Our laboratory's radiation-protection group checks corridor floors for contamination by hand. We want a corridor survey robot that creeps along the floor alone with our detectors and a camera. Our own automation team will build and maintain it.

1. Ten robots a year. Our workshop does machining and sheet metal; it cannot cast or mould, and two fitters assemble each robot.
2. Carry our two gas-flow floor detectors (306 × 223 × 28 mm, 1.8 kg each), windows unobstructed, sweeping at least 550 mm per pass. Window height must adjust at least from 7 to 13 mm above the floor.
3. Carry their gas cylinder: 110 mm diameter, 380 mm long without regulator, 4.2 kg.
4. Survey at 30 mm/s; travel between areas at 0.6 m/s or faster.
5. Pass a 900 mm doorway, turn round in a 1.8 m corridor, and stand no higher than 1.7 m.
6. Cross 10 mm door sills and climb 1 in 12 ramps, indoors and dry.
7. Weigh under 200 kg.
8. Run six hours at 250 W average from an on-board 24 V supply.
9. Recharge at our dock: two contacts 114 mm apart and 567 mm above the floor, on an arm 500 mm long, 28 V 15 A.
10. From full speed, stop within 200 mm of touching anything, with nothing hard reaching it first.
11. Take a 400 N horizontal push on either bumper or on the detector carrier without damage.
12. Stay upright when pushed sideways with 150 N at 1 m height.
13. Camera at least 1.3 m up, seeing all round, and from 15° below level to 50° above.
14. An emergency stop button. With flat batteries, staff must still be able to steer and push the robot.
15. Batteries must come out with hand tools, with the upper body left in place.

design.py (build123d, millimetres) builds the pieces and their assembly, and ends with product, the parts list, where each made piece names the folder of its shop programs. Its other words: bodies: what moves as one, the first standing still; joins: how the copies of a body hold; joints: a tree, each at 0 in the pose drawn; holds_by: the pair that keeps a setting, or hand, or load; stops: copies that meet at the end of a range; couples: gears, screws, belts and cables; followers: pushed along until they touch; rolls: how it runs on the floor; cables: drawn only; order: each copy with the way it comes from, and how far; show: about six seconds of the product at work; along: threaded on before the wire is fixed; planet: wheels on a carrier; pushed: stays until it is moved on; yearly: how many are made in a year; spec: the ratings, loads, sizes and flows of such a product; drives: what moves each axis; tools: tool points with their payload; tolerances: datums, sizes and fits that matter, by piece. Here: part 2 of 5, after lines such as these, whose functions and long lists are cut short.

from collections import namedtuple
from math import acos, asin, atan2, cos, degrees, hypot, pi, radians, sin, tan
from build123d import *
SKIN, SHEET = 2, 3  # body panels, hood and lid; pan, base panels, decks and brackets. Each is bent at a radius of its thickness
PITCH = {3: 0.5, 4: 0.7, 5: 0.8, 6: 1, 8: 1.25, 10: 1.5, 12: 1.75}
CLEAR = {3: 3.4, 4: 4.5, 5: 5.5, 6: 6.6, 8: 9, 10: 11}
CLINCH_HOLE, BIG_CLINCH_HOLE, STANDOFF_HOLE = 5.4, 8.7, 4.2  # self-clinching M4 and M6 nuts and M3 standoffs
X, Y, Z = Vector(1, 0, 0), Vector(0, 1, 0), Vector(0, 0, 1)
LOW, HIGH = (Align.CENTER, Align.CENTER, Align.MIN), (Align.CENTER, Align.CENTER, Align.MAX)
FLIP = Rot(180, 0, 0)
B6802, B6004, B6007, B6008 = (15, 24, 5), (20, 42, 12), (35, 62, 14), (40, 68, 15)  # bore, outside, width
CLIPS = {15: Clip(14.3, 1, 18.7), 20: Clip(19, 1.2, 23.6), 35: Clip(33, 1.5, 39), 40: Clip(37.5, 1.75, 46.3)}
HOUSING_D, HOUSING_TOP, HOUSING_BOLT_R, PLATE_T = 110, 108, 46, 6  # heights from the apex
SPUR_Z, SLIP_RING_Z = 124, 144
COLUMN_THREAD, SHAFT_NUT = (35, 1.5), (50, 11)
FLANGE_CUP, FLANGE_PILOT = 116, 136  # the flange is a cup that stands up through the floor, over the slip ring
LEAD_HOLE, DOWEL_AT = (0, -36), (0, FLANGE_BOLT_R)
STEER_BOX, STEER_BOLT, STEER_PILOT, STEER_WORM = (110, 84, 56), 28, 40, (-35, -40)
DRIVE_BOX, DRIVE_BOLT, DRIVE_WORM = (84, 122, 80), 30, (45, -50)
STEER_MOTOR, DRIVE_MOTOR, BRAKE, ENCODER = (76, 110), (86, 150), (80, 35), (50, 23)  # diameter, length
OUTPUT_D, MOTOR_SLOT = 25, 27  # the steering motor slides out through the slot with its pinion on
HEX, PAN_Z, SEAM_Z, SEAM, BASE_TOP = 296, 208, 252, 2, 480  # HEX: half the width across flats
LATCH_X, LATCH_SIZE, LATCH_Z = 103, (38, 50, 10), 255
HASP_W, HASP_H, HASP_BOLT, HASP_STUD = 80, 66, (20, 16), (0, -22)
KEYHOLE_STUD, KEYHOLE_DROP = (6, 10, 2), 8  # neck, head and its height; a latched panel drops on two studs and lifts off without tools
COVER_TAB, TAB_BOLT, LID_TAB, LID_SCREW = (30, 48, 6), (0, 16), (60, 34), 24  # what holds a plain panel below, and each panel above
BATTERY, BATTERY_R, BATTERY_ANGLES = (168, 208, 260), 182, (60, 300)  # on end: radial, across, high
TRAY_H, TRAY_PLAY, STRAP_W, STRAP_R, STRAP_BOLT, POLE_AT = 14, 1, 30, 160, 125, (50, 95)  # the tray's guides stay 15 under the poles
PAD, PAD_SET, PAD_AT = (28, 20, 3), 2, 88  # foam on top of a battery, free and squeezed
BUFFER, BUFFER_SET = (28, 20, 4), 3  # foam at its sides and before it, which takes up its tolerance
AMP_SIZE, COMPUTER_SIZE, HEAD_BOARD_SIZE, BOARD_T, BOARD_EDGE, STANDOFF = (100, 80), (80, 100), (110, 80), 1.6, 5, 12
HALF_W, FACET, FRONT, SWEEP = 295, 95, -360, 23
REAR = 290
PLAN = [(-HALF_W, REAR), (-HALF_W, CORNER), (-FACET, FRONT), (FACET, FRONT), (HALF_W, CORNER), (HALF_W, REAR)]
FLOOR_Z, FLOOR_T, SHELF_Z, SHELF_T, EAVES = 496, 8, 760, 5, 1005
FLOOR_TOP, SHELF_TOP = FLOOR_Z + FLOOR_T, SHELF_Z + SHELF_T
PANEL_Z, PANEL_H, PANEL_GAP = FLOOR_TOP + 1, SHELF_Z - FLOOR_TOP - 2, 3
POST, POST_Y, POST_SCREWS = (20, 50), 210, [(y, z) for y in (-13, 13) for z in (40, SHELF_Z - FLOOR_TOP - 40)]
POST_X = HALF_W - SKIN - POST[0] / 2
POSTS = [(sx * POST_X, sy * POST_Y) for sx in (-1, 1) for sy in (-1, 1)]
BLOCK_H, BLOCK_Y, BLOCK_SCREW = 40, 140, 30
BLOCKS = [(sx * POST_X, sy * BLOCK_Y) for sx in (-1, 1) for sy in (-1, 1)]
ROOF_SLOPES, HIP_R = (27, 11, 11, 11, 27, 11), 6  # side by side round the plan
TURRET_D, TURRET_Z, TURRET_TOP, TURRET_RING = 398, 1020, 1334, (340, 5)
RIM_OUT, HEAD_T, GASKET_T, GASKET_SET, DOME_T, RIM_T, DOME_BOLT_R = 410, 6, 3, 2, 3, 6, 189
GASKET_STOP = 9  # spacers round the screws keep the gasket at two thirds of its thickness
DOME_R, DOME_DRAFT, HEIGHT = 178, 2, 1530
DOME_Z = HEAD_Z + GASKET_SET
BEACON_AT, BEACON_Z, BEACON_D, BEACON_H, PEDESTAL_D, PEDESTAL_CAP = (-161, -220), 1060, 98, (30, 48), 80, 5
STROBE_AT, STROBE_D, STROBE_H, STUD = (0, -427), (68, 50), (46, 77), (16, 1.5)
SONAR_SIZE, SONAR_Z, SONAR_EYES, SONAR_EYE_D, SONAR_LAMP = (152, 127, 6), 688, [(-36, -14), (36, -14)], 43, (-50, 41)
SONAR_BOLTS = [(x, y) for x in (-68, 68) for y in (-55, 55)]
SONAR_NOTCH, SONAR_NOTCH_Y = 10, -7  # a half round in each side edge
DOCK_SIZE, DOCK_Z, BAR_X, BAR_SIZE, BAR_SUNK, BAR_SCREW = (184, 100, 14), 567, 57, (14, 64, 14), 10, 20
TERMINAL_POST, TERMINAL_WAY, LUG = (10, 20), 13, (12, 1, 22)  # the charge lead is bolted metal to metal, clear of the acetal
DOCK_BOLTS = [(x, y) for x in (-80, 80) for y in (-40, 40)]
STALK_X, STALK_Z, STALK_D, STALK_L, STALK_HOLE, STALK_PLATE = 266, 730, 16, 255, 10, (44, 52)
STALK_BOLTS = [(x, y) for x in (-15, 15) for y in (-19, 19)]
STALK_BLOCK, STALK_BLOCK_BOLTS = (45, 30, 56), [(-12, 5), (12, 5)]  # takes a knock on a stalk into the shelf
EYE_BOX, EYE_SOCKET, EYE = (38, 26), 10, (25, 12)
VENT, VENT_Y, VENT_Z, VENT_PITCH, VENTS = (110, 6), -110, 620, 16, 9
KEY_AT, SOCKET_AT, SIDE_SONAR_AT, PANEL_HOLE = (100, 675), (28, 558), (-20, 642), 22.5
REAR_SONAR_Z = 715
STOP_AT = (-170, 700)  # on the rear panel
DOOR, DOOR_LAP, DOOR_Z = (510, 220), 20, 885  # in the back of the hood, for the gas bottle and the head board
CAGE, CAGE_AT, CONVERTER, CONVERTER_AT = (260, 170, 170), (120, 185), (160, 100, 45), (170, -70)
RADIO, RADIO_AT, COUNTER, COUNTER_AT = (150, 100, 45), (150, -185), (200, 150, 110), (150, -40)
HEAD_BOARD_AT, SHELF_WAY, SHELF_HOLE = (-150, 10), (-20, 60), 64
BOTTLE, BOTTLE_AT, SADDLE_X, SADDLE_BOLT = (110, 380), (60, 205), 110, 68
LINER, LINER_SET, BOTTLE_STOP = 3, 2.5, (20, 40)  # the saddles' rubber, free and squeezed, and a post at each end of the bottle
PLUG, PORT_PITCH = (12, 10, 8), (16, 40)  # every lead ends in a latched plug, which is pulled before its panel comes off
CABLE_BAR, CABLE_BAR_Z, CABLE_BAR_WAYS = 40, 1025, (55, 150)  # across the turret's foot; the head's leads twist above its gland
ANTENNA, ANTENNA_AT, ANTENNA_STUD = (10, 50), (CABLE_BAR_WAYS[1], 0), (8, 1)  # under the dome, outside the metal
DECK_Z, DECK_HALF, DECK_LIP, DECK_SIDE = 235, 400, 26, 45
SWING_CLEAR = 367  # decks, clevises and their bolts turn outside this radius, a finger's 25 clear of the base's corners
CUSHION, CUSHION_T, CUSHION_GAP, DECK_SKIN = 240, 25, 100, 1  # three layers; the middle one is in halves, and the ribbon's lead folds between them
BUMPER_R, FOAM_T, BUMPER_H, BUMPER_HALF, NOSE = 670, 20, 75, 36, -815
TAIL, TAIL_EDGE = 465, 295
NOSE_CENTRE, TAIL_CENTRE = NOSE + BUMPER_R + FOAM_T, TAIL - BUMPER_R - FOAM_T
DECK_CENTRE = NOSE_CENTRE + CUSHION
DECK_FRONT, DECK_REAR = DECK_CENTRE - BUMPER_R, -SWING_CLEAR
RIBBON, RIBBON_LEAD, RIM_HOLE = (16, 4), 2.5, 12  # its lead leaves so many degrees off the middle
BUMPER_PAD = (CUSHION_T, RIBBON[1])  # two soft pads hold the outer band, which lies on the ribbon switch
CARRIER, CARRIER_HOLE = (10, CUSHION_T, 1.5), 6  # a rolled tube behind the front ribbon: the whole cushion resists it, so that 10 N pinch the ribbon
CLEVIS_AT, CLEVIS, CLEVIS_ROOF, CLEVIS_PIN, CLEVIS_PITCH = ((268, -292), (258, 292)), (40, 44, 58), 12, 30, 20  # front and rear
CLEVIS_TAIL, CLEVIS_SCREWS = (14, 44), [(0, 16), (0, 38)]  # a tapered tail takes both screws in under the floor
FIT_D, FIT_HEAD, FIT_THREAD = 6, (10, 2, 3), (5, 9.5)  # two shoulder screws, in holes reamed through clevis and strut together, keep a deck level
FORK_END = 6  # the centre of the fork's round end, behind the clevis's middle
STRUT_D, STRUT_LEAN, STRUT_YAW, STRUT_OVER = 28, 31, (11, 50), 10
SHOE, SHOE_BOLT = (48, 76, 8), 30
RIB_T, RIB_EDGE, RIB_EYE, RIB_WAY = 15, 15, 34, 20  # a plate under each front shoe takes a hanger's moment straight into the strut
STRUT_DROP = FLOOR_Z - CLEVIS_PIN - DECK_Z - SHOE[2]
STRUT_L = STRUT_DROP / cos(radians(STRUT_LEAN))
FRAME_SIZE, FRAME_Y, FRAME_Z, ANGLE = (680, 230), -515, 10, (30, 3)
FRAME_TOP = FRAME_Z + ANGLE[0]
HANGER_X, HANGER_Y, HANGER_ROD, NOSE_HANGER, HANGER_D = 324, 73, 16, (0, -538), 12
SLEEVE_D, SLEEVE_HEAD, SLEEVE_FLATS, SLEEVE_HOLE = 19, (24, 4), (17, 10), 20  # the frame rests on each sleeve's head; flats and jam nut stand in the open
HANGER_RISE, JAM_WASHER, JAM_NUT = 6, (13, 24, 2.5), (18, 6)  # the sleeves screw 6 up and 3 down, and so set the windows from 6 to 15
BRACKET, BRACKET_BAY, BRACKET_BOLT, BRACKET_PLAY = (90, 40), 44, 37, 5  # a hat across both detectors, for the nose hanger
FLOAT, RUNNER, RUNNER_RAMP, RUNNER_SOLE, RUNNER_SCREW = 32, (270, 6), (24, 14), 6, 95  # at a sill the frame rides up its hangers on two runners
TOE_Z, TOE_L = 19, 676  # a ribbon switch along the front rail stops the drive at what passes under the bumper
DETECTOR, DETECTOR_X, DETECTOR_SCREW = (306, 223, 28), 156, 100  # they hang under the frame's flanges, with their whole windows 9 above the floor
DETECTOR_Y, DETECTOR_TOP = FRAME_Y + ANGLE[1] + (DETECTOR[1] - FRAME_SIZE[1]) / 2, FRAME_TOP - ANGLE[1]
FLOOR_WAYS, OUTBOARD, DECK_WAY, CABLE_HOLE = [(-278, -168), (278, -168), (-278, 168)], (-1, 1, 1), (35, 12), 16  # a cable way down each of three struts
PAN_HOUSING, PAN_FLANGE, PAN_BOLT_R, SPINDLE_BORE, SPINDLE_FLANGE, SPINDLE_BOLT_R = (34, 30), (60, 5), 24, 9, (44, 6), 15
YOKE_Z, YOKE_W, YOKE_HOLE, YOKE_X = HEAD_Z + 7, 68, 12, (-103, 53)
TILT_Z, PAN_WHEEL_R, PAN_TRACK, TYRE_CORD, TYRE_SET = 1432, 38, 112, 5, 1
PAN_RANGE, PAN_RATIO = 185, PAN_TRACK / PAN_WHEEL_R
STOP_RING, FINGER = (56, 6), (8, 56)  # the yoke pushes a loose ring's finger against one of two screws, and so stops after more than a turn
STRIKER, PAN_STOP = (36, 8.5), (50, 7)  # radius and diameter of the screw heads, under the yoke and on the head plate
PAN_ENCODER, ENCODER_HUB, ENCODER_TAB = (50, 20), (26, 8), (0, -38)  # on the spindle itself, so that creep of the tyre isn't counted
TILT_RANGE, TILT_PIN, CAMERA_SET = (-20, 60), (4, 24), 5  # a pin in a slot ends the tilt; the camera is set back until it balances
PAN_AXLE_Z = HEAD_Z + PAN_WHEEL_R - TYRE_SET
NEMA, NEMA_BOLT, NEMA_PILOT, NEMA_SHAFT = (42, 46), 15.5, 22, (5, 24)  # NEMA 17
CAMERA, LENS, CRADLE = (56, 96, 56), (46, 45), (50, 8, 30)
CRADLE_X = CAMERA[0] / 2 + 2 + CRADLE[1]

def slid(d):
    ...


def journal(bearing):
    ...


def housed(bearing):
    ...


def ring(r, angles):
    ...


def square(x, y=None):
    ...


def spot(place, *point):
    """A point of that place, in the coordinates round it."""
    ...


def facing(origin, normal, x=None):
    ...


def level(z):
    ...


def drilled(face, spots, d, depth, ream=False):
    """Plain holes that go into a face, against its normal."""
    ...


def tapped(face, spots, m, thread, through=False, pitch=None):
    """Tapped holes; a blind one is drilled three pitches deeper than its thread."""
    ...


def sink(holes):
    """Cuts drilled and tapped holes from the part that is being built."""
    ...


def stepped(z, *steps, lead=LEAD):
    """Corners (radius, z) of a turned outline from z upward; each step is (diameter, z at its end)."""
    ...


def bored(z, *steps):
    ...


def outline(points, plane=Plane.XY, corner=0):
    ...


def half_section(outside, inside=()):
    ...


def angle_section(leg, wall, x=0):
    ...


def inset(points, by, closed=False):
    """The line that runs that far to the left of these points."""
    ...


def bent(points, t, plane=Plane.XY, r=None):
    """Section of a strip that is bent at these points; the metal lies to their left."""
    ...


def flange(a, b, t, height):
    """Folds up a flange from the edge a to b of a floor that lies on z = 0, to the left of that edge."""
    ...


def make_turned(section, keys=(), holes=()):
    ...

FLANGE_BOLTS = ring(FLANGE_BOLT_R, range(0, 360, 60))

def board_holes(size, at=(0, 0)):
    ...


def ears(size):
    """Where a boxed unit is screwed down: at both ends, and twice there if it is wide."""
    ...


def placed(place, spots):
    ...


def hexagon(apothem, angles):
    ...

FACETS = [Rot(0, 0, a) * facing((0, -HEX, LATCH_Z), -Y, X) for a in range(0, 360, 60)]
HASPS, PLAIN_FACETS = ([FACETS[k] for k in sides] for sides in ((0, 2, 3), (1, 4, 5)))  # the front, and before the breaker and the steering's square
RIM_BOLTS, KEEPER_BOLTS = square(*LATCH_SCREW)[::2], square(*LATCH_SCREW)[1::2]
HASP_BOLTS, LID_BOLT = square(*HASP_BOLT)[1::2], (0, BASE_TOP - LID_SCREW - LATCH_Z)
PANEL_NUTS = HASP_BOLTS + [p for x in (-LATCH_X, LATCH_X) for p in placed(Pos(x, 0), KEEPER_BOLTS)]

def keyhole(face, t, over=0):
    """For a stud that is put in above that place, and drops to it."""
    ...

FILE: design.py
def make_battery_tray():
    """A stop at its inner end, and a guide each side of its open one."""
    x, y = BATTERY[0] / 2 - SKIN, BATTERY[1] / 2 + TRAY_PLAY - SKIN
    strap = STRAP_R + STRAP_W / 2 + SKIN - BATTERY_R
    with BuildPart() as part:
        Box(2 * x, 2 * y, SKIN, align=LOW)
        for a, b in (((x, y), (strap, y)), ((-x, y), (-x, -y)), ((strap, -y), (x, -y))):
            flange(a, b, SKIN, TRAY_H)
    return part.part


STRAP_SIDE, STRAP_TOP = BATTERY[1] / 2 + BUFFER_SET, SKIN + BATTERY[2] + PAD_SET
STRAP = [(-STRAP_BOLT - 9, 0), (-STRAP_SIDE, 0), (-STRAP_SIDE, STRAP_TOP)]
STRAP_HOLES = drilled(level(SKIN), [(0, -STRAP_BOLT), (0, STRAP_BOLT)], CLEAR[4], SKIN)


def make_battery_strap():
    with BuildPart() as part:
        extrude(bent(STRAP + [(-y, z) for y, z in STRAP[::-1]], SKIN, Plane.YZ), amount=STRAP_W / 2, both=True)
        sink(STRAP_HOLES)
    return part.part


def make_plate(size, corner, holes=()):
    with BuildPart() as part:
        with BuildSketch():
            RectangleRounded(*size[:2], corner)
        extrude(amount=size[2])
        sink(holes)
    return part.part


def make_battery_pad():
    return make_plate(PAD, 2)


def make_battery_buffer():
    return make_plate(BUFFER, 2)


COVER_Z = SEAM_Z + SEAM / 2
TAB_HOLES = tapped(level(COVER_TAB[2]), RIM_BOLTS + [TAB_BOLT], 4, COVER_TAB[2], True)


def make_facet(spots, d, top):
    """One side of the base. Each comes off by itself, with the body in place."""
    with BuildPart() as part:
        with BuildSketch():
            with Locations((0, (COVER_Z + BASE_TOP) / 2 - LATCH_Z)):
                RectangleRounded(2 * (HEX - SHEET) * tan(radians(30)) - 1, BASE_TOP - COVER_Z, 2)
        extrude(amount=SHEET)
        sink(drilled(level(SHEET), spots, d, SHEET) + drilled(level(SHEET), [LID_BOLT], top, SHEET))
    return part.part


def make_latch_panel():
    return make_facet(PANEL_NUTS, CLINCH_HOLE, KEYHOLE_STUD[0])


def make_cover_panel():
    return make_facet([(x, TAB_BOLT[1]) for x in (-LATCH_X, LATCH_X)], CLEAR[4], CLEAR[4])


def make_cover_tab():
    return make_plate(COVER_TAB, 4, TAB_HOLES)


def make_cover_lid():
    """Built upside down, with a tab for each panel."""
    edge, half = HEX - SHEET - 2 * SKIN, LID_TAB[0] / 2
    with BuildPart() as part:
        with BuildSketch():
            add(outline(hexagon(HEX - SHEET - 0.5, range(0, 360, 60)), corner=2 * SKIN))
            Circle(FLANGE_CUP / 2, mode=Mode.SUBTRACT)
            with PolarLocations(edge - SKIN, 6, 30):
                Rectangle(HEX, 2 * (half + SKIN), align=(Align.MIN, Align.CENTER), mode=Mode.SUBTRACT)
                Rectangle(SKIN, 2 * half, align=(Align.MIN, Align.CENTER))
        extrude(amount=SKIN)
        for turn in (Rot(0, 0, a) for a in range(30, 360, 60)):
            flange(*placed(turn, [(edge, -half), (edge, half)]), SKIN, LID_TAB[1])
        for face in FACETS:
            tab = FLIP * level(-BASE_TOP) * face * Pos(*LID_BOLT, -SHEET)
            if face in HASPS:
                keyhole(tab, SKIN, over=1)
            else:
                sink(drilled(tab, [(0, 0)], CLINCH_HOLE, SKIN))
    return part.part


def make_hasp():
    """Screwed to a latched panel, it laps over the rim and carries the lower stud."""
    with BuildPart() as part:
        with BuildSketch() as shape:
            with Locations((0, 3)):
                Rectangle(HASP_W, HASP_H)
            fillet(shape.vertices().group_by(Axis.Y)[0], 4)
            fillet(shape.vertices().group_by(Axis.Y)[-1], 32)
            with Locations(*HASP_BOLTS):
                Circle(CLEAR[4] / 2, mode=Mode.SUBTRACT)
            with Locations(HASP_STUD):
                Circle(KEYHOLE_STUD[0] / 2, mode=Mode.SUBTRACT)
        extrude(amount=SHEET)
    return part.part


def make_board(size):
    with BuildPart() as part:
        with BuildSketch():
            Rectangle(*size)
            with Locations(*board_holes(size)):
                Circle(1.6, mode=Mode.SUBTRACT)
        extrude(amount=BOARD_T)
    return part.part


def make_amplifier():
    return make_board(AMP_SIZE)


def make_drive_computer():
    return make_board(COMPUTER_SIZE)


def make_head_board():
    return make_board(HEAD_BOARD_SIZE)


# ================================================================ body
CLEVISES = [Pos(sx * x, y, FLOOR_Z) * Rot(0, 0, turn) for sx, (x, y), turn in
            ((-1, CLEVIS_AT[0], STRUT_YAW[0]), (1, CLEVIS_AT[0], -STRUT_YAW[0]), (-1, CLEVIS_AT[1], 180 - STRUT_YAW[1]), (1, CLEVIS_AT[1], 180 + STRUT_YAW[1]))]
FLOOR_HOLES = (tapped(level(FLOOR_T), placed(Pos(*CAGE_AT), ears(CAGE)) + placed(Pos(*CONVERTER_AT), ears(CONVERTER)), 4, FLOOR_T, True)
               + drilled(level(FLOOR_T), [DOWEL_AT], 6.2, FLOOR_T)
               + drilled(level(FLOOR_T), POSTS + [p for clevis in CLEVISES for p in placed(clevis, CLEVIS_SCREWS)], CLEAR[6], FLOOR_T))
SADDLES = [(BOTTLE_AT[0] + x, BOTTLE_AT[1]) for x in (-SADDLE_X, SADDLE_X)]
SADDLE_BOLTS = [(x, y + side * SADDLE_BOLT) for x, y in SADDLES for side in (-1, 1)]
SHELF_HOLES = tapped(level(SHELF_T), placed(Pos(*RADIO_AT), ears(RADIO)) + placed(Pos(*COUNTER_AT), ears(COUNTER)) + SADDLE_BOLTS, 4, SHELF_T, True)
BOTTLE_STOPS = [(BOTTLE_AT[0] + side * ((BOTTLE[1] + BOTTLE_STOP[0]) / 2 + 0.2), BOTTLE_AT[1]) for side in (-1, 1)]


def make_floor():
    with BuildPart() as part:
        extrude(outline(inset(PLAN, 0.5, True), corner=2 * SKIN), amount=FLOOR_T, dir=Z)
        Hole(FLANGE_PILOT / 2)
        top = level(FLOOR_T)
        sink(FLOOR_HOLES + drilled(top, FLANGE_BOLTS, CLEAR[8], FLOOR_T) + drilled(top, FLOOR_WAYS, CABLE_HOLE, FLOOR_T))
    return part.part


def make_shelf():
    with BuildPart() as part:
        extrude(outline(inset(PLAN, 0.5, True), corner=2 * SKIN), amount=SHELF_T, dir=Z)
        top = level(SHELF_T)
        sink(SHELF_HOLES + drilled(top, POSTS + BLOCKS + STALK_BLOCK_SCREWS + BOTTLE_STOPS, CLEAR[6], SHELF_T) + drilled(top, [SHELF_WAY], SHELF_HOLE, SHELF_T)
             + drilled(top, board_holes(HEAD_BOARD_SIZE, HEAD_BOARD_AT), STANDOFF_HOLE, SHELF_T))
    return part.part


POST_L = SHELF_Z - FLOOR_TOP
POST_SIDE = facing((POST[0] / 2, 0, 0), X, Y)
POST_HOLES = tapped(level(POST_L), [(0, 0)], 6, 17) + tapped(FLIP, [(0, 0)], 6, 17) + tapped(POST_SIDE, POST_SCREWS, 4, 10)
BLOCK_HOLES = tapped(FLIP, [(0, 0)], 6, 17) + tapped(POST_SIDE, [(0, BLOCK_SCREW)], 4, 10)


def make_bar(size, holes):
    with BuildPart() as part:
        Box(*size, align=LOW)
        sink(holes)
    return part.part


def make_post():
    return make_bar((*POST, POST_L), POST_HOLES)


def make_hood_block():
    return make_bar((*POST, BLOCK_H), BLOCK_HOLES)


BOTTLE_STOP_HOLE = tapped(FLIP, [(0, 0)], 6, 17)


def make_bottle_stop():
    return make_ring(BOTTLE_STOP[0], 0, BOTTLE_STOP[1], BOTTLE_STOP_HOLE)


def side_screws(y, sides=(-1, 1)):
    """The panels' screws at that y, as places on the outside of the body."""
    return [facing((sx * HALF_W, y, FLOOR_TOP + z), X * sx) for sx in sides for _, z in POST_SCREWS[:2]]


def through_skin(places, d):
    return [h for place in places for h in drilled(place, [(0, 0)], d, SKIN)]


SCREW_OUT, SCREW_IN = POST_Y + POST_SCREWS[-1][0], POST_Y - POST_SCREWS[-1][0]
SONAR_FACE, DOCK_FACE = facing((0, FRONT, SONAR_Z), -Y, X), facing((0, FRONT, DOCK_Z), -Y, X)
STALK_Y = FRONT + (STALK_X - FACET) * tan(radians(SWEEP))
STALK_SEATS = [Pos(sx * STALK_X, STALK_Y) * Rot(0, 0, sx * SWEEP) for sx in (-1, 1)]
STALK_FACES = [seat * facing((0, 0, STALK_Z), -Y, X) for seat in STALK_SEATS]
STALK_BLOCKS = [seat * Pos(0, SKIN + STALK_BLOCK[1] / 2, SHELF_Z - STALK_BLOCK[2]) for seat in STALK_SEATS]
STALK_BLOCK_SCREWS = [p for block in STALK_BLOCKS for p in placed(block, STALK_BLOCK_BOLTS)]
BAR_SCREWS = [(x, y) for x in (-BAR_X, BAR_X) for y in (-BAR_SCREW, BAR_SCREW)]
KEY_FACE, SOCKET_FACE, STOP_FACE = facing((HALF_W, *KEY_AT), X), facing((HALF_W, *SOCKET_AT), X), facing((STOP_AT[0], REAR, STOP_AT[1]), Y)
LEFT_SONAR, RIGHT_SONAR = [facing((side * HALF_W, *SIDE_SONAR_AT), X * side) for side in (-1, 1)]  # they range a corridor's walls
REAR_SONAR = facing((0, REAR, REAR_SONAR_Z), Y)
RETURN_Y = POST_Y + PANEL_GAP / 2


def make_front_panel():
    with BuildPart() as part:
        extrude(bent([(-HALF_W, -RETURN_Y), *PLAN[1:5], (HALF_W, -RETURN_Y)], SKIN, Plane.XY.offset(PANEL_Z)), amount=PANEL_H, dir=Z)
        with BuildSketch(Plane(DOCK_FACE)), GridLocations(2 * BAR_X, 0, 2, 1):
            SlotCenterToCenter(2 * BAR_SCREW, 22, rotation=90)
        extrude(amount=-SKIN, mode=Mode.SUBTRACT)
        sink(through_skin(side_screws(-SCREW_OUT), CLEAR[4])
             + drilled(SONAR_FACE, SONAR_BOLTS, CLEAR[4], SKIN) + drilled(SONAR_FACE, SONAR_EYES, SONAR_EYE_D + 3, SKIN) + drilled(SONAR_FACE, [SONAR_LAMP], 8, SKIN)
             + drilled(DOCK_FACE, DOCK_BOLTS, CLEAR[4], SKIN)
             + [h for face in STALK_FACES for h in drilled(face, STALK_BOLTS, CLEAR[4], SKIN) + drilled(face, [(0, 0)], STALK_HOLE, SKIN)])
    return part.part


def make_rear_panel():
    with BuildPart() as part:
        extrude(bent([(HALF_W, RETURN_Y), PLAN[-1], PLAN[0], (-HALF_W, RETURN_Y)], SKIN, Plane.XY.offset(PANEL_Z)), amount=PANEL_H, dir=Z)
        sink(through_skin(side_screws(SCREW_OUT), CLEAR[4]) + through_skin([STOP_FACE, REAR_SONAR], PANEL_HOLE))
    return part.part


def make_side_panel(side, controls):
    with BuildPart() as part:
        with BuildSketch(Plane.YZ.offset(side * (HALF_W - SKIN / 2))):
            with Locations((0, PANEL_Z + PANEL_H / 2)):
                RectangleRounded(2 * POST_Y - PANEL_GAP, PANEL_H, 2)
            with Locations((VENT_Y, VENT_Z)), GridLocations(0, VENT_PITCH, 1, VENTS):
                SlotOverall(*VENT, mode=Mode.SUBTRACT)
        extrude(amount=SKIN / 2, both=True)
        sink(through_skin(side_screws(-SCREW_IN, [side]) + side_screws(SCREW_IN, [side]), CLEAR[4]) + through_skin(controls, PANEL_HOLE))
    return part.part


def make_left_panel():
    return make_side_panel(-1, [LEFT_SONAR])


def make_right_panel():
    return make_side_panel(1, [KEY_FACE, SOCKET_FACE, RIGHT_SONAR])


SONAR_HOLES = tapped(FLIP, SONAR_BOLTS, 4, SONAR_SIZE[2], True)


def make_sonar_plate():
    with BuildPart() as part:
        with BuildSketch():
            RectangleRounded(*SONAR_SIZE[:2], 3)
            with Locations(*SONAR_EYES):
                Circle(SONAR_EYE_D / 2 + 0.1, mode=Mode.SUBTRACT)
            with Locations(SONAR_LAMP):
                Circle(2.6, mode=Mode.SUBTRACT)
            with Locations((0, SONAR_NOTCH_Y)), GridLocations(SONAR_SIZE[0], 0, 2, 1):
                Circle(SONAR_NOTCH / 2, mode=Mode.SUBTRACT)
        extrude(amount=SONAR_SIZE[2])
        sink(SONAR_HOLES)
    return part.part


BARS, DOCK_FLOOR = [(-BAR_X, 0), (BAR_X, 0)], DOCK_SIZE[2] - BAR_SUNK
DOCK_HOLES = tapped(FLIP, DOCK_BOLTS, 4, 9.5) + drilled(FLIP, BAR_SCREWS, CLEAR[5], DOCK_FLOOR) + drilled(FLIP, BARS, TERMINAL_WAY, DOCK_FLOOR)
BAR_HOLES = tapped(FLIP, [(0, -BAR_SCREW), (0, BAR_SCREW)], 5, 9.5) + tapped(FLIP, [(0, 0)], 6, 8.5)


def make_dock_block():
    with BuildPart() as part:
        with BuildSketch():
            RectangleRounded(*DOCK_SIZE[:2], 3)
        extrude(amount=DOCK_SIZE[2])
        chamfer(part.edges().group_by(Axis.Z)[-1], 1)
        with BuildSketch(Plane.XY.offset(DOCK_SIZE[2])):
            with Locations(*BARS):
                RectangleRounded(BAR_SIZE[0] + 0.2, BAR_SIZE[1] + 0.2, 4.1)
        extrude(amount=-BAR_SUNK, mode=Mode.SUBTRACT)
        sink(DOCK_HOLES)
    return part.part


def make_charging_bar():
    with BuildPart() as part:
        with BuildSketch():
            RectangleRounded(*BAR_SIZE[:2], 4)
        extrude(amount=BAR_SIZE[2])
        chamfer(part.edges().group_by(Axis.Z)[-1], 1)
        sink(BAR_HOLES)
    return part.part


STALK_BLOCK_FACE = facing((0, -STALK_BLOCK[1] / 2, STALK_BLOCK[2] + STALK_Z - SHELF_Z), -Y, X)
STALK_BLOCK_HOLES = (tapped(STALK_BLOCK_FACE, STALK_BOLTS, 4, 9) + drilled(STALK_BLOCK_FACE, [(0, 0)], CABLE_HOLE, STALK_BLOCK[1])
                     + tapped(level(STALK_BLOCK[2]), STALK_BLOCK_BOLTS, 6, 13))


def make_stalk_block():
    return make_bar(STALK_BLOCK, STALK_BLOCK_HOLES)


def make_stalk_plate():
    with BuildPart() as part:
        with BuildSketch():
            RectangleRounded(*STALK_PLATE, 4)
            Circle(STALK_D / 2 - SKIN, mode=Mode.SUBTRACT)
            with Locations(*STALK_BOLTS):
                Circle(CLEAR[4] / 2, mode=Mode.SUBTRACT)
        extrude(amount=SHEET)
    return part.part


def make_mitred_tube(d, wall, length, mitre):
    """A tube up from a slanted cut through the origin, which rises along x."""
    with BuildPart() as part:
        with BuildSketch(Plane.XY.offset(length)):
            Circle(d / 2)
            Circle(d / 2 - wall, mode=Mode.SUBTRACT)
        extrude(amount=-length - d)
        split(bisect_by=Plane.XY.rotated((0, -mitre, 0)), keep=Keep.TOP)
    return part.part


def make_stalk():
    return make_mitred_tube(STALK_D, SKIN, STALK_L, -SWEEP)


def make_sonar_head():
    with BuildPart() as part:
        with BuildSketch():
            RectangleRounded(EYE_BOX[0], EYE_BOX[0], 3)
        extrude(amount=EYE_BOX[1])
        revolve(half_section(bored(0, (STALK_D + 0.1, EYE_SOCKET), (10, EYE_BOX[1] - EYE[1]), (EYE[0] + 0.1, EYE_BOX[1]))), Axis.Z, mode=Mode.SUBTRACT)
    return part.part


# ================================================================ hood, turret and dome
HOOD_SCREWS = [facing((x / POST_X * HALF_W, y, SHELF_TOP + BLOCK_SCREW), (x, 0, 0)) for x, y in BLOCKS]


def make_hood_wall():
    with BuildPart() as part:
        extrude(bent(PLAN, SKIN, Plane.XY.offset(SHELF_TOP)), amount=EAVES - SHELF_TOP, dir=Z)
        sink(through_skin(HOOD_SCREWS, CLEAR[4]))
    return part.part


DOOR_FACE = facing((0, REAR, DOOR_Z), Y, -X)
DOOR_BOLTS = [(sx * (DOOR[0] - DOOR_LAP) / 2, sy * (DOOR[1] - DOOR_LAP) / 2) for sx in (-1, 0, 1) for sy in (-1, 1)]


def make_hood_back():
    with BuildPart() as part:
        with Locations((0, REAR - SKIN / 2, SHELF_TOP)):
            Box(2 * (HALF_W - SKIN), SKIN, EAVES - SHELF_TOP, align=LOW)
        with BuildSketch(Plane(DOOR_FACE)):
            RectangleRounded(DOOR[0] - 2 * DOOR_LAP, DOOR[1] - 2 * DOOR_LAP, 10)
        extrude(amount=-SKIN, mode=Mode.SUBTRACT)
        sink(drilled(DOOR_FACE, DOOR_BOLTS, CLINCH_HOLE, SKIN))
    return part.part


def make_hood_door():
    return make_plate((*DOOR, SKIN), 8, drilled(level(SKIN), DOOR_BOLTS, CLEAR[4], SKIN))


def roof_plane(k):
    """The underside of the shoulder's facet over the k-th wall, with x uphill."""
    edge = inset(PLAN, SKIN / 2, True)
    a, b = Vector(*edge[k], EAVES + 0.2), Vector(*edge[(k + 1) % 6], EAVES + 0.2)
    inward, slope = Z.cross((b - a).normalized()), radians(ROOF_SLOPES[k])
    return Plane((a + b) / 2, x_dir=inward * cos(slope) + Z * sin(slope), z_dir=Z * cos(slope) - inward * sin(slope))


def on_roof(k, x, y):
    plane = roof_plane(k).offset(SKIN)
    return Vector(x, y, plane.origin.Z - (Vector(x, y, plane.origin.Z) - plane.origin).dot(plane.z_dir) / plane.z_dir.Z)


PEDESTAL_FOOT = on_roof(1, *BEACON_AT)
PEDESTAL_L = BEACON_Z - PEDESTAL_CAP - PEDESTAL_FOOT.Z


def make_shoulder():
    """Six sloping facets, folded from one blank along the hips and welded shut at the rear."""
    with BuildPart() as form:
        extrude(outline(inset(PLAN, -40, True), Plane.XY.offset(EAVES - 60)), amount=200, dir=Z)
        for k in range(6):
            split(bisect_by=roof_plane(k).offset(-HIP_R), keep=Keep.BOTTOM)
        offset(amount=HIP_R)
        extrude(outline(inset(PLAN, SKIN / 2, True), Plane.XY.offset(EAVES - 40)), amount=200, dir=Z, mode=Mode.INTERSECT)
        Cylinder(TURRET_D / 2 + 0.1, HEIGHT, align=LOW, mode=Mode.SUBTRACT)
        with Locations((0, REAR, EAVES)):
            Box(0.4, REAR, 200, mode=Mode.SUBTRACT)
    with BuildPart() as part:
        add(Solid.thicken(Shell([face for face in form.faces() if face.normal_at().Z > 0.5]), SKIN).fix())
        sink(drilled(facing(PEDESTAL_FOOT, roof_plane(1).z_dir), [(0, 0)], CABLE_HOLE, SKIN))
    return part.part


def make_pedestal():
    return make_mitred_tube(PEDESTAL_D, SHEET, PEDESTAL_L, ROOF_SLOPES[1])


def make_ring(outside, inside, t, holes=()):
    with BuildPart() as part:
        with BuildSketch():
            Circle(outside / 2)
            if inside:
                Circle(inside / 2, mode=Mode.SUBTRACT)
        extrude(amount=t)
        sink(holes)
    return part.part


PEDESTAL_HOLE = tapped(level(PEDESTAL_CAP), [(0, 0)], STUD[0], PEDESTAL_CAP, True, STUD[1])
DOME_BOLTS = ring(DOME_BOLT_R, range(0, 360, 60))
TURRET_HOLES = tapped(level(TURRET_RING[1]), DOME_BOLTS, 4, TURRET_RING[1], True)
PAN_BOLTS, SPINDLE_BOLTS = ring(PAN_BOLT_R, (90, 210, 330)), ring(SPINDLE_BOLT_R, (0, 120, 240))
RING_PLAY = PAN_RANGE - 180 + degrees(asin((STRIKER[1] + FINGER[0]) / 2 / STRIKER[0]))
PAN_STOPS = ring(PAN_STOP[0], [180 + side * (RING_PLAY + degrees(asin((PAN_STOP[1] + FINGER[0]) / 2 / PAN_STOP[0]))) for side in (-1, 1)])
HEAD_HOLES = (tapped(level(HEAD_T), PAN_BOLTS + PAN_STOPS + [ENCODER_TAB], 4, HEAD_T, True)
              + tapped(level(HEAD_T), [ANTENNA_AT], ANTENNA_STUD[0], HEAD_T, True, ANTENNA_STUD[1]))


def make_pedestal_cap():
    return make_ring(PEDESTAL_D, 0, PEDESTAL_CAP, PEDESTAL_HOLE)


def make_turret():
    return make_ring(TURRET_D, TURRET_D - 2 * SKIN, TURRET_TOP - TURRET_Z)


def make_turret_ring():
    return make_ring(TURRET_D - 2 * SKIN - 0.4, *TURRET_RING, TURRET_HOLES)


def make_cable_bar():
    with BuildPart() as part:
        with BuildSketch():
            Circle(TURRET_D / 2 - SKIN - 0.2)
            Rectangle(TURRET_D, CABLE_BAR, mode=Mode.INTERSECT)
        extrude(amount=SHEET)
        sink(drilled(level(SHEET), [(0, 0)], STUD[0] + 0.5, SHEET) + drilled(level(SHEET), [(x, 0) for x in CABLE_BAR_WAYS], CABLE_HOLE, SHEET))
    return part.part


def dome_holes(t, d=5):
    return drilled(level(t), DOME_BOLTS, d, t)


def make_head_plate():
    return make_ring(RIM_OUT, 22, HEAD_T, HEAD_HOLES + dome_holes(HEAD_T))


def make_dome_gasket():
    return make_ring(RIM_OUT - 2, 2 * DOME_R, GASKET_T, dome_holes(GASKET_T, GASKET_STOP + 0.5))


def make_dome_rim():
    return make_ring(RIM_OUT, 2 * DOME_R + 6, RIM_T, dome_holes(RIM_T))


DOME_CENTRE = HEIGHT - DOME_R - DOME_Z

def dome_line(grow, reach):
    """The dome's inside (grow = 0) or outside, from the flange's rim to the crown."""
    r, fold = DOME_R - DOME_T + grow, DOME_T + 2 - grow
    with BuildLine() as line:
        x, z = r * cos(radians(DOME_DRAFT)), DOME_CENTRE + r * sin(radians(DOME_DRAFT))
        FilletPolyline((reach, grow), (x + (z - grow) * tan(radians(DOME_DRAFT)), grow), (x, z), radius=fold)
        CenterArc((0, DOME_CENTRE), r, DOME_DRAFT, 90 - DOME_DRAFT)
    return line.edges()


def make_dome():
    with BuildPart() as part:
        with BuildSketch(Plane.XZ):
            with BuildLine():
                add(dome_line(0, RIM_OUT / 2) + dome_line(DOME_T, RIM_OUT / 2))
                Line((RIM_OUT / 2, 0), (RIM_OUT / 2, DOME_T))
                Line((0, DOME_CENTRE + DOME_R - DOME_T), (0, DOME_CENTRE + DOME_R))
            make_face()
        revolve(axis=Axis.Z)
        sink(dome_holes(DOME_T))
    return part.part


# ================================================================ camera head
PAN_SEATS = (-PAN_HOUSING[1], -B6802[2])
PAN_BEARER = (stepped(-PAN_HOUSING[1], (PAN_HOUSING[0], -PAN_FLANGE[1]), (PAN_FLANGE[0], 0)),
              bored(PAN_SEATS[0], (housed(B6802), PAN_SEATS[0] + B6802[2]), (20, PAN_SEATS[1]), (housed(B6802), 0)))
PAN_BEARER_HOLES = drilled(level(0), PAN_BOLTS, CLEAR[4], PAN_FLANGE[1])
SPINDLE_TOP, ENCODER_TOP = YOKE_Z - TURRET_TOP, PAN_SEATS[0] - 2
SPINDLE_END = ENCODER_TOP - PAN_ENCODER[1] - ENCODER_HUB[1]
SPINDLE_MOUTH = [(SPINDLE_BORE / 2, SPINDLE_TOP - 3), (SPINDLE_BORE / 2 + 3, SPINDLE_TOP)]  # room for the yoke's grommet
SPINDLE = (stepped(SPINDLE_END, (slid(15), PAN_SEATS[0] - CLIPS[15].t - 0.1), (CLIPS[15].groove, PAN_SEATS[0]), (journal(B6802), 0),
                   (17.5, SPINDLE_TOP - SPINDLE_FLANGE[1]), (SPINDLE_FLANGE[0], SPINDLE_TOP)),
           bored(SPINDLE_END, (SPINDLE_BORE, SPINDLE_TOP))[:2] + SPINDLE_MOUTH)
SPINDLE_HOLES = tapped(level(SPINDLE_TOP), SPINDLE_BOLTS, 4, SPINDLE_FLANGE[1], True)


def make_pan_housing():
    return make_turned(PAN_BEARER, holes=PAN_BEARER_HOLES)


def make_pan_spindle():
    return make_turned(SPINDLE, holes=SPINDLE_HOLES)


def make_stop_ring():
    with BuildPart() as part:
        with BuildSketch():
            Circle(STOP_RING[0] / 2)
            Rectangle(FINGER[1], FINGER[0], align=(Align.MAX, Align.CENTER))
            Circle(SPINDLE_FLANGE[0] / 2 + 0.2, mode=Mode.SUBTRACT)
        extrude(amount=STOP_RING[1])
    return part.part


CRADLE_AXIS = CAMERA[2] / 2 + CRADLE[1]
TILT_PIN_R = CRADLE_AXIS - CRADLE[1] / 2
PAN_MOTOR, TILT_MOTOR = facing((YOKE_X[0] + SHEET, 0, PAN_AXLE_Z), -X, Z), facing((YOKE_X[1], 0, TILT_Z), -X, Z)


def make_yoke():
    left, right = YOKE_X
    with BuildPart() as part:
        extrude(bent([(left, PAN_AXLE_Z + 24), (left, YOKE_Z), (right, YOKE_Z), (right, TILT_Z + 24)], SHEET, Plane.XZ), amount=YOKE_W / 2, both=True)
        base = level(YOKE_Z + SHEET)
        sink(drilled(base, [(0, 0)], YOKE_HOLE, SHEET) + drilled(base, SPINDLE_BOLTS, CLEAR[4], SHEET) + drilled(base, [(STRIKER[0], 0)], CLEAR[5], SHEET))
        with BuildSketch(Plane(TILT_MOTOR)):
            spare = degrees(0.4 / TILT_PIN_R)
            with BuildLine(mode=Mode.PRIVATE) as path:
                CenterArc((0, 0), TILT_PIN_R, 180 + TILT_RANGE[0] + spare, TILT_RANGE[1] - TILT_RANGE[0] - 2 * spare)
            SlotArc(path.wire(), TILT_PIN[0] + 1)
        extrude(amount=SHEET, mode=Mode.SUBTRACT)
        for motor in (PAN_MOTOR * level(SHEET), TILT_MOTOR * level(SHEET)):
            sink(drilled(motor, [(0, 0)], NEMA_PILOT + 0.3, SHEET) + drilled(motor, square(NEMA_BOLT), CLEAR[3], SHEET))
    return part.part


PAN_WHEEL_Z = YOKE_X[0] + SHEET + PAN_TRACK
PAN_GROOVE = 2 * (PAN_WHEEL_R - TYRE_CORD)
PAN_WHEEL = (stepped(PAN_WHEEL_Z - 5, (PAN_GROOVE + 5, PAN_WHEEL_Z - TYRE_CORD / 2), (PAN_GROOVE, PAN_WHEEL_Z + TYRE_CORD / 2), (PAN_GROOVE + 5, PAN_WHEEL_Z + 5),
                     (18, NEMA_SHAFT[1])), bored(PAN_WHEEL_Z - 5, (NEMA_SHAFT[0], NEMA_SHAFT[1])))
PAN_WHEEL_SCREW = facing((9, 0, NEMA_SHAFT[1] - 3.5), X)
PAN_WHEEL_HOLE = tapped(PAN_WHEEL_SCREW, [(0, 0)], 3, 8, True)


def make_pan_wheel():
    return make_turned(PAN_WHEEL, holes=PAN_WHEEL_HOLE)


PIN_REACH = YOKE_X[1] - 1 - CRADLE_X
CRADLE_HOLES = (drilled(facing((0, 0, CRADLE_AXIS), -Y), [(0, 0)], NEMA_SHAFT[0], CRADLE[1], ream=True)
                + drilled(facing((0, 0, CRADLE_AXIS - TILT_PIN_R), -Y), [(0, 0)], TILT_PIN[0], TILT_PIN[1] - PIN_REACH + 1, ream=True)
                + drilled(FLIP, [(CAMERA_SET, -CRADLE_X)], CLEAR[6], CRADLE[1])
                + tapped(level(CRADLE[0]), [(0, CRADLE[1] / 2)], 3, CRADLE[0] - CRADLE_AXIS - 1, True))


def make_cradle():
    with BuildPart() as part:
        extrude(angle_section(*CRADLE[:2]), amount=CRADLE[2] / 2, both=True)
        sink(CRADLE_HOLES)
    return part.part


# ================================================================ struts, decks and low frame
STRUT_AXIS = facing((0, 0, -CLEVIS_PIN), (0, -sin(radians(STRUT_LEAN)), -cos(radians(STRUT_LEAN))), X)
CLEVIS_PINS = [facing(spot(STRUT_AXIS, CLEVIS[0] / 2, 0, z), X) for z in (0, CLEVIS_PITCH)]
CLEVIS_SIDE_HOLES = [h for pin in CLEVIS_PINS for h in drilled(pin, [(0, 0)], FIT_D, CLEVIS[0] + 2, ream=True)]
CLEVIS_TOP_HOLES = tapped(level(0), CLEVIS_SCREWS[:1], 6, CLEVIS_ROOF, True) + tapped(level(0), CLEVIS_SCREWS[1:], 6, CLEVIS_ROOF + 2)
CLEVIS_GAP = STRUT_D + 0.1
CLEVIS_SIDE = [(CLEVIS[0] / 2, -CLEVIS[1] / 2), (CLEVIS[0] / 2, CLEVIS[1] / 2), (CLEVIS_TAIL[0] / 2, CLEVIS_TAIL[1])]
CLEVIS_PLAN = CLEVIS_SIDE + [(-x, y) for x, y in CLEVIS_SIDE[::-1]]
STRUT_HOLES = [h for z in (0, CLEVIS_PITCH) for h in drilled(facing((STRUT_D / 2, 0, z), X), [(0, 0)], FIT_D, STRUT_D + 2, ream=True)]
SHOES = [clevis * Pos(0, -STRUT_DROP * tan(radians(STRUT_LEAN)), DECK_Z - FLOOR_Z) for clevis in CLEVISES]
DECK_WAYS = [placed(shoe, [(side * DECK_WAY[0], DECK_WAY[1])])[0] for shoe, side in zip(SHOES, OUTBOARD)]
SHOE_BOLTS = [(0, -SHOE_BOLT), (0, SHOE_BOLT)]
SHOE_HOLES = tapped(level(SHOE[2]), SHOE_BOLTS, 6, SHOE[2], True)
HANGERS = [(-HANGER_X, FRAME_Y + HANGER_Y), (HANGER_X, FRAME_Y + HANGER_Y), NOSE_HANGER]


def make_clevis():
    with BuildPart() as part:
        extrude(outline(CLEVIS_PLAN, corner=2), amount=CLEVIS[2], dir=-Z)
        with BuildSketch(Plane.XY.offset(-CLEVIS_ROOF)):
            SlotCenterPoint((0, -CLEVIS[1] / 2), (0, FORK_END), CLEVIS_GAP)
        extrude(amount=-CLEVIS[2], mode=Mode.SUBTRACT)
        sink(CLEVIS_SIDE_HOLES + CLEVIS_TOP_HOLES)
    return part.part


def make_strut():
    with BuildPart() as part:
        with BuildSketch(Plane.XY.offset(-STRUT_OVER)):
            Circle(STRUT_D / 2)
        extrude(amount=STRUT_OVER + STRUT_L + STRUT_D)
        split(bisect_by=Plane.XY.offset(STRUT_L).rotated((STRUT_LEAN, 0, 0)), keep=Keep.BOTTOM)
        sink(STRUT_HOLES)
    return part.part


def make_shoe():
    return make_plate(SHOE, 10, SHOE_HOLES)


RIB_SOCKET = placed(SHOES[1].inverse(), HANGERS[1:2])[0]
RIB_HOLES = drilled(level(RIB_T / 2), SHOE_BOLTS, CLEAR[6], RIB_T) + drilled(level(RIB_T / 2), [RIB_SOCKET], HANGER_ROD, RIB_T, ream=True)


def make_deck_rib():
    """It lies as the right shoe does; the left one is turned over."""
    (x, y), end, eye = RIB_SOCKET, SHOE_BOLT + RIB_EDGE, RIB_EYE / 2
    corners = [(-RIB_EDGE, -end), (RIB_EDGE, -end), (x + eye, y - eye), (x + eye, y + eye), (RIB_EDGE, end), (-RIB_EDGE, end)]
    with BuildPart() as part:
        extrude(outline(corners, corner=RIB_EDGE - 1), amount=RIB_T / 2, both=True)
        sink(RIB_HOLES + drilled(level(RIB_T / 2), [DECK_WAY], RIB_WAY, RIB_T))
    return part.part


DECK_FLAT, DECK_BACK, RIM_H = DECK_HALF - 2 * SHEET, DECK_REAR - 2 * SHEET, BUMPER_H - SHEET
RIBBON_Z = DECK_Z - BUMPER_H / 2


def nose_plan(centre, r, left):
    """What lies inside an arc about that y, between that x and the deck's side, and ahead of the deck's lip."""
    with BuildSketch() as sketch:
        with Locations((0, centre)):
            Circle(r)
        with Locations((left, DECK_BACK)):
            Rectangle(DECK_FLAT - left, r, align=(Align.MIN, Align.MAX), mode=Mode.INTERSECT)
    return sketch.sketch


def make_deck():
    """Built upside down, with its flanges up: x runs the other way."""
    x, front, rear = DECK_FLAT, DECK_CENTRE - BUMPER_R * cos(asin(DECK_FLAT / BUMPER_R)), DECK_BACK
    with BuildPart() as part:
        extrude(nose_plan(DECK_CENTRE, BUMPER_R, -x), amount=SHEET)
        flange((x, front + SHEET), (x, rear - SHEET), SHEET, DECK_SIDE)
        flange((-x, rear - SHEET), (-x, front + SHEET), SHEET, DECK_SIDE)
        flange((x - SHEET, rear), (SHEET - x, rear), SHEET, DECK_LIP)
        top = level(SHEET)
        sink(drilled(top, [p for shoe in SHOES[:2] for p in placed(shoe, SHOE_BOLTS)], CLEAR[6], SHEET) + drilled(top, HANGERS, CLEAR[6], SHEET)
             + drilled(top, [STROBE_AT], STUD[0] + 0.5, SHEET) + drilled(top, DECK_WAYS[:2], CABLE_HOLE, SHEET))
    return part.part


def make_layer(r, left):
    """Foam from the deck's rim out to that radius."""
    with BuildPart() as part:
        with BuildSketch():
            add(nose_plan(NOSE_CENTRE, r, left))
            with Locations((0, DECK_CENTRE)):
                Circle(BUMPER_R, mode=Mode.SUBTRACT)
        extrude(amount=CUSHION_T)
    return part.part


def make_bumper_cushion():
    return make_layer(BUMPER_R, -DECK_FLAT)


def make_bumper_core():
    return make_layer(BUMPER_R - CARRIER[0], CUSHION_GAP / 2)


def make_deck_skin():
    with BuildPart() as part:
        with BuildSketch():
            add(nose_plan(NOSE_CENTRE, BUMPER_R + BUMPER_PAD[1], -DECK_FLAT))
            with Locations(*[Pos(0, 0, -DECK_Z) * shoe * Pos(11 * side, 0) for shoe, side in zip(SHOES[:2], OUTBOARD)]):
                RectangleRounded(SHOE[0] + 25, SHOE[1] + 3, 10, mode=Mode.SUBTRACT)
        extrude(amount=DECK_SKIN)
        sink(drilled(level(DECK_SKIN), HANGERS, 12, DECK_SKIN) + drilled(level(DECK_SKIN), [STROBE_AT], STROBE_D[0] + 1, DECK_SKIN))
    return part.part


def make_rear_deck():
    with BuildPart() as part:
        with BuildSketch():
            with Locations((0, TAIL_CENTRE)):
                Circle(BUMPER_R)
            with Locations((0, TAIL_EDGE)):
                Rectangle(2 * DECK_FLAT, BUMPER_R, align=(Align.CENTER, Align.MIN), mode=Mode.INTERSECT)
            Circle(SWING_CLEAR, mode=Mode.SUBTRACT)
        extrude(amount=SHEET)
        sink(drilled(level(SHEET), [p for shoe in SHOES[2:] for p in placed(shoe, SHOE_BOLTS)], CLEAR[6], SHEET)
             + drilled(level(SHEET), DECK_WAYS[2:], CABLE_HOLE, SHEET))
    return part.part


def make_band(inner, t, height, half, holes=()):
    """A strip rolled about z, to that angle each side of -y, hanging from z = 0."""
    with BuildPart() as part:
        with BuildSketch(Plane.XZ.rotated((0, 0, -90 - half))):
            with Locations((inner, 0)):
                Rectangle(t, height, align=(Align.MIN, Align.MAX))
        revolve(axis=Axis.Z, revolution_arc=2 * half)
        sink(holes)
    return part.part


RIBBON_WAY = Rot(0, 0, RIBBON_LEAD) * facing((0, -BUMPER_R, 0), -Y, X)
RIM_WAY = level(SHEET - BUMPER_H / 2) * RIBBON_WAY
CARRIER_HOLES = drilled(RIBBON_WAY, [(0, 0)], CARRIER_HOLE, CARRIER[0] + 1)


def make_bumper_rim():
    return make_band(BUMPER_R - SHEET, SHEET, RIM_H, BUMPER_HALF, drilled(RIM_WAY, [(0, 0)], RIM_HOLE, SHEET + 1))


def make_ribbon_carrier():
    depth, height, wall = CARRIER
    with BuildPart() as part:
        with BuildSketch(Plane.XZ.rotated((0, 0, -90 - BUMPER_HALF))), Locations((BUMPER_R - depth / 2, 0)):
            RectangleRounded(depth, height, 2 * wall)
            RectangleRounded(depth - 2 * wall, height - 2 * wall, wall, mode=Mode.SUBTRACT)
        revolve(axis=Axis.Z, revolution_arc=2 * BUMPER_HALF)
        sink(CARRIER_HOLES)
    return part.part


def make_bumper_foam():
    return make_band(BUMPER_R + BUMPER_PAD[1], FOAM_T - BUMPER_PAD[1], BUMPER_H, BUMPER_HALF)


def make_bumper_pad():
    return make_band(BUMPER_R, BUMPER_PAD[1], BUMPER_PAD[0], BUMPER_HALF)


RAIL_SCREW_Z, RAIL_GAUGE, RUNNER_Z = 8.5, 18, 23  # the front rail's screws stand above the toe switch
RAIL_SCREWS = [(sx * DETECTOR_X + x, RAIL_SCREW_Z) for sx in (-1, 1) for x in (-DETECTOR_SCREW, DETECTOR_SCREW)]
RAIL_FACE = facing((0, 0, 0), -Y, X)
TOE_WAY = RAIL_FACE * Pos(HANGER_X, FRAME_TOP - TOE_Z)
FRONT_RAIL_HOLES = drilled(RAIL_FACE, RAIL_SCREWS, CLEAR[4], ANGLE[1]) + drilled(TOE_WAY, [(0, 0)], RIM_HOLE, ANGLE[1])
REAR_RAIL_HOLES = drilled(FLIP, [(x, -RAIL_GAUGE) for x, _ in RAIL_SCREWS], CLEAR[4], ANGLE[1])
# Both ends are drilled alike, so that one piece serves either side; on the left, the toe switch's lead comes up through the front hole.
END_RAIL_HOLES = (drilled(FLIP, [(x, HANGER_X - FRAME_SIZE[0] / 2) for x in (-HANGER_Y, HANGER_Y)], SLEEVE_HOLE, ANGLE[1])
                  + drilled(RAIL_FACE, [(x, FRAME_TOP - RUNNER_Z) for x in (-RUNNER_SCREW, RUNNER_SCREW)], CLEAR[5], ANGLE[1]))
RUNNER_SCREWS = [(x, RUNNER_Z) for x in (-RUNNER_SCREW, RUNNER_SCREW)]


def make_rail(length, holes=()):
    with BuildPart() as part:
        extrude(angle_section(*ANGLE), amount=length / 2, both=True)
        for side in (-1, 1):
            split(bisect_by=Plane((side * length / 2, 0, 0), z_dir=(side, 1, 0)), keep=Keep.BOTTOM)
        sink(holes)
    return part.part


def make_front_rail():
    return make_rail(FRAME_SIZE[0], FRONT_RAIL_HOLES)


def make_rear_rail():
    return make_rail(FRAME_SIZE[0], REAR_RAIL_HOLES)


def make_end_rail():
    return make_rail(FRAME_SIZE[1], END_RAIL_HOLES)


def make_runner():
    (length, t), (run, lift) = RUNNER, RUNNER_RAMP
    end = [(length / 2 - run, RUNNER_SOLE), (length / 2, RUNNER_SOLE + lift), (length / 2, FRAME_TOP)]
    with BuildPart() as part:
        extrude(outline(end + [(-x, y) for x, y in end[::-1]], corner=6), amount=t, dir=Z)
        sink(drilled(level(t), RUNNER_SCREWS, CLEAR[5], t))
    return part.part


BRACKET_H, BRACKET_Y = FLOAT + SLEEVE_HEAD[1] + 3, NOSE_HANGER[1] - BRACKET_PLAY
BRACKET_BOLTS = [(-BRACKET_BOLT, 0), (BRACKET_BOLT, 0)]


def make_nose_bracket():
    """High enough for the frame to float under the sleeve's head. It slides on from the front, and a push on the frame doesn't reach the nose hanger."""
    side = [(-BRACKET[0] / 2, 0), (-BRACKET_BAY / 2, 0), (-BRACKET_BAY / 2, BRACKET_H)]
    with BuildPart() as part:
        extrude(bent(side + [(-x, z) for x, z in side[::-1]], SHEET, Plane.XZ), amount=BRACKET[1] / 2, both=True)
        with BuildSketch(Plane.XY.offset(BRACKET_H)):
            SlotCenterPoint((0, BRACKET[1] / 2), (0, 0), SLEEVE_HOLE)
        extrude(amount=SHEET, mode=Mode.SUBTRACT)
        sink(drilled(level(SHEET), BRACKET_BOLTS, CLEAR[4], SHEET))
    return part.part


SLEEVE_TOP, SLEEVE_SEATS = SHEET + FLOAT, (DETECTOR_TOP, DETECTOR_TOP, DETECTOR_TOP + BRACKET_H)
SLEEVE = (stepped(-SLEEVE_HEAD[1], (SLEEVE_HEAD[0], 0), (SLEEVE_D, SLEEVE_TOP)), [])
SLEEVE_THREAD = tapped(level(SLEEVE_TOP), [(0, 0)], HANGER_D, SLEEVE_TOP + SLEEVE_HEAD[1], True)


def make_hanger_sleeve():
    across, length = SLEEVE_FLATS
    with BuildPart() as part:
        add(make_turned(SLEEVE, holes=SLEEVE_THREAD))
        with Locations((0, 0, SLEEVE_TOP)), GridLocations(0, across + SLEEVE_D, 1, 2):
            Box(SLEEVE_D, SLEEVE_D, length, align=HIGH, mode=Mode.SUBTRACT)
    return part.part


HANGER_TOP, HANGER_THREAD = DECK_Z - SHEET, SLEEVE_HEAD[1] + SLEEVE_TOP + JAM_WASHER[2] + JAM_NUT[1] + 1
HANGER_END, _, NOSE_HANGER_END = (z - SLEEVE_HEAD[1] + HANGER_RISE for z in SLEEVE_SEATS)
HANGER_NECK = HANGER_END + HANGER_THREAD + 2 * PITCH[HANGER_D]
HANGER = (stepped(HANGER_END, (HANGER_D, HANGER_NECK), (HANGER_ROD, HANGER_TOP - RIB_T - 1), (slid(HANGER_ROD), HANGER_TOP), lead=0.7), [])
NOSE_ROD = (stepped(NOSE_HANGER_END, (HANGER_D, HANGER_TOP), lead=0.7), [])
HANGER_HOLE = tapped(level(HANGER_TOP), [(0, 0)], 6, 11)


def make_hanger():
    return make_turned(HANGER, holes=HANGER_HOLE)


def make_nose_hanger():
    return make_turned(NOSE_ROD, holes=HANGER_HOLE)


# ================================================================ bought parts, to their outside sizes
CAP_HEAD = {3: (5.5, 3, 2.5), 4: (7, 4, 3), 5: (8.5, 5, 4), 6: (10, 6, 5), 6.35: (9.5, 6.35, 4.8), 8: (13, 8, 6)}  # across, high, key
BUTTON_HEAD = {3: (5.7, 1.65, 2), 4: (7.6, 2.2, 2.5), 5: (9.5, 2.75, 3), 6: (10.5, 3.3, 4)}


def hexagon_prism(across, z, height, mode=Mode.ADD):
    with BuildSketch(Plane.XY.offset(z)) as sketch:
        RegularPolygon(across / 2, 6, major_radius=False)
    extrude(sketch.sketch, amount=height, mode=mode)


def make_screw(m, length, button=False):
    d, k, key = (BUTTON_HEAD if button else CAP_HEAD)[m]
    head = [(d / 2, 0.15 * k), (0.45 * d, 0.45 * k), (0.35 * d, 0.8 * k), (0.62 * key, k)] if button else [(d / 2, 0.9 * k), (0.45 * d, k)]
    with BuildPart() as part:
        revolve(half_section([(0.4 * m, -length), (m / 2, 0.1 * m - length), (m / 2, 0), (d / 2, 0), *head]), Axis.Z)
        hexagon_prism(key, k, -0.55 * k, Mode.SUBTRACT)
    return part.part


def make_bolt(m, length, across, height):
    with BuildPart() as part:
        revolve(half_section([(0.4 * m, -length), (m / 2, 0.1 * m - length), (m / 2, 0)]), Axis.Z)
        hexagon_prism(across, 0, height)
    return part.part


def make_shoulder_screw():
    (d, k, key), (m, length), grip = FIT_HEAD, FIT_THREAD, CLEVIS[0]
    with BuildPart() as part:
        revolve(half_section(stepped(-grip - length, (m, -grip), (slid(FIT_D), 0), (d, k))), Axis.Z)
        hexagon_prism(key, k, -k, Mode.SUBTRACT)
    return part.part


def make_set_screw(m, length):
    with BuildPart() as part:
        revolve(half_section([(0.39 * m, -length), (m / 2, 0.12 * m - length), (m / 2, 0)]), Axis.Z)
        hexagon_prism(m / 2, 0, -m / 2, Mode.SUBTRACT)
    return part.part


def make_nut(m, across, height, collar=0):
    with BuildPart() as part:
        hexagon_prism(across, 0, height)
        if collar:
            Cylinder(0.46 * across, collar, align=LOW)
        Hole(m / 2)
    return part.part


def make_shaft_nut():
    with BuildPart() as part:
        with BuildSketch():
            Circle(SHAFT_NUT[0] / 2)
            Circle(COLUMN_THREAD[0] / 2, mode=Mode.SUBTRACT)
            with PolarLocations(SHAFT_NUT[0] / 2, 4):
                Rectangle(4, 5, mode=Mode.SUBTRACT)
        extrude(amount=SHAFT_NUT[1])
    return part.part


def make_sleeve(z, bore, *steps):
    return make_turned((stepped(z, *steps, lead=0), stepped(z, (bore, steps[-1][1]), lead=0) if bore else []))


def race(bearing):
    return round(bearing[0] + 0.32 * (bearing[1] - bearing[0]), 1)


def make_inner_ring(bearing):
    return make_sleeve(0, bearing[0], (race(bearing), bearing[2]))


def make_outer_ring(bearing):
    return make_turned((stepped(0, bearing[1:], lead=0.3), stepped(0, (race(bearing) + 0.4, bearing[2]), lead=0)))


def make_key(key):
    with BuildPart() as part:
        with BuildSketch(Plane.YZ):
            SlotOverall(key.length, key.w, rotation=90)
            if key.form == "AB":
                Rectangle(key.w, key.length / 2, align=(Align.CENTER, Align.MAX))
        extrude(amount=key.h)
    return part.part


def make_circlip(d):
    clip = CLIPS[d]
    with BuildPart() as part:
        with BuildSketch():
            Circle(clip.outside / 2)
            Circle(clip.groove / 2, mode=Mode.SUBTRACT)
            Rectangle(d, d / 8, align=(Align.MAX, Align.CENTER), mode=Mode.SUBTRACT)
        extrude(amount=clip.t)
    return part.part


NIPPLE_THREAD = 5.5


def make_grease_nipple():
    with BuildPart() as part:
        revolve(half_section([(2.5, -NIPPLE_THREAD), (3, 0.5 - NIPPLE_THREAD), (3, 3), (2.2, 3), (2.2, 5), (3.25, 6.5), (3.25, 7.5), (2, 9.5)]), Axis.Z)
        hexagon_prism(7, 0, 3)
    return part.part


def make_o_ring():
    with BuildPart() as part:
        Torus(PAN_WHEEL_R - TYRE_CORD / 2, TYRE_CORD / 2)
    return part.part


def lump(place, *size, mode=Mode.ADD):
    with Locations(place):
        Box(*size, align=LOW, mode=mode)


def boss(place, d, length, mode=Mode.ADD):
    with Locations(place):
        Cylinder(d / 2, length, align=LOW, mode=mode)


def socket(face):
    """A keyed socket, with its lead's plug latched in it."""
    width, depth, height = PLUG
    lump(face, width, depth, height - 3)
    lump(face, width - 3, depth - 3, height)
    lump(face * Pos(0, depth / 2 - 0.5), 4, 3, height - 1)


STEER_AXIS = facing((STEER_WORM[0], STEER_BOX[1] / 2, STEER_WORM[1]), Y, X)
DRIVE_AXIS = facing((-DRIVE_BOX[0] / 2, DRIVE_WORM[0], DRIVE_WORM[1]), -X, -Y)
STEER_BOX_HOLES = tapped(level(0), square(STEER_BOLT), 6, 14)


def make_steering_motor():
    """Motor and 40:1 worm box; the origin is where the output leaves the mounting face."""
    length, width, height = STEER_BOX
    with BuildPart() as part:
        with BuildSketch():
            with Locations((38 - length / 2, 0)):
                RectangleRounded(length, width, 8)
        extrude(amount=-height)
        Cylinder(slid(STEER_PILOT) / 2, 3, align=LOW)
        boss(STEER_AXIS, *STEER_MOTOR)
        lump(STEER_AXIS * facing((-34, 0, 30), -X), 16, 16, 12)
        boss(level(-50), OUTPUT_D + 0.1, 60, Mode.SUBTRACT)
        sink(STEER_BOX_HOLES)
    return part.part


PINION_SEAT = SPUR_Z - HOUSING_TOP
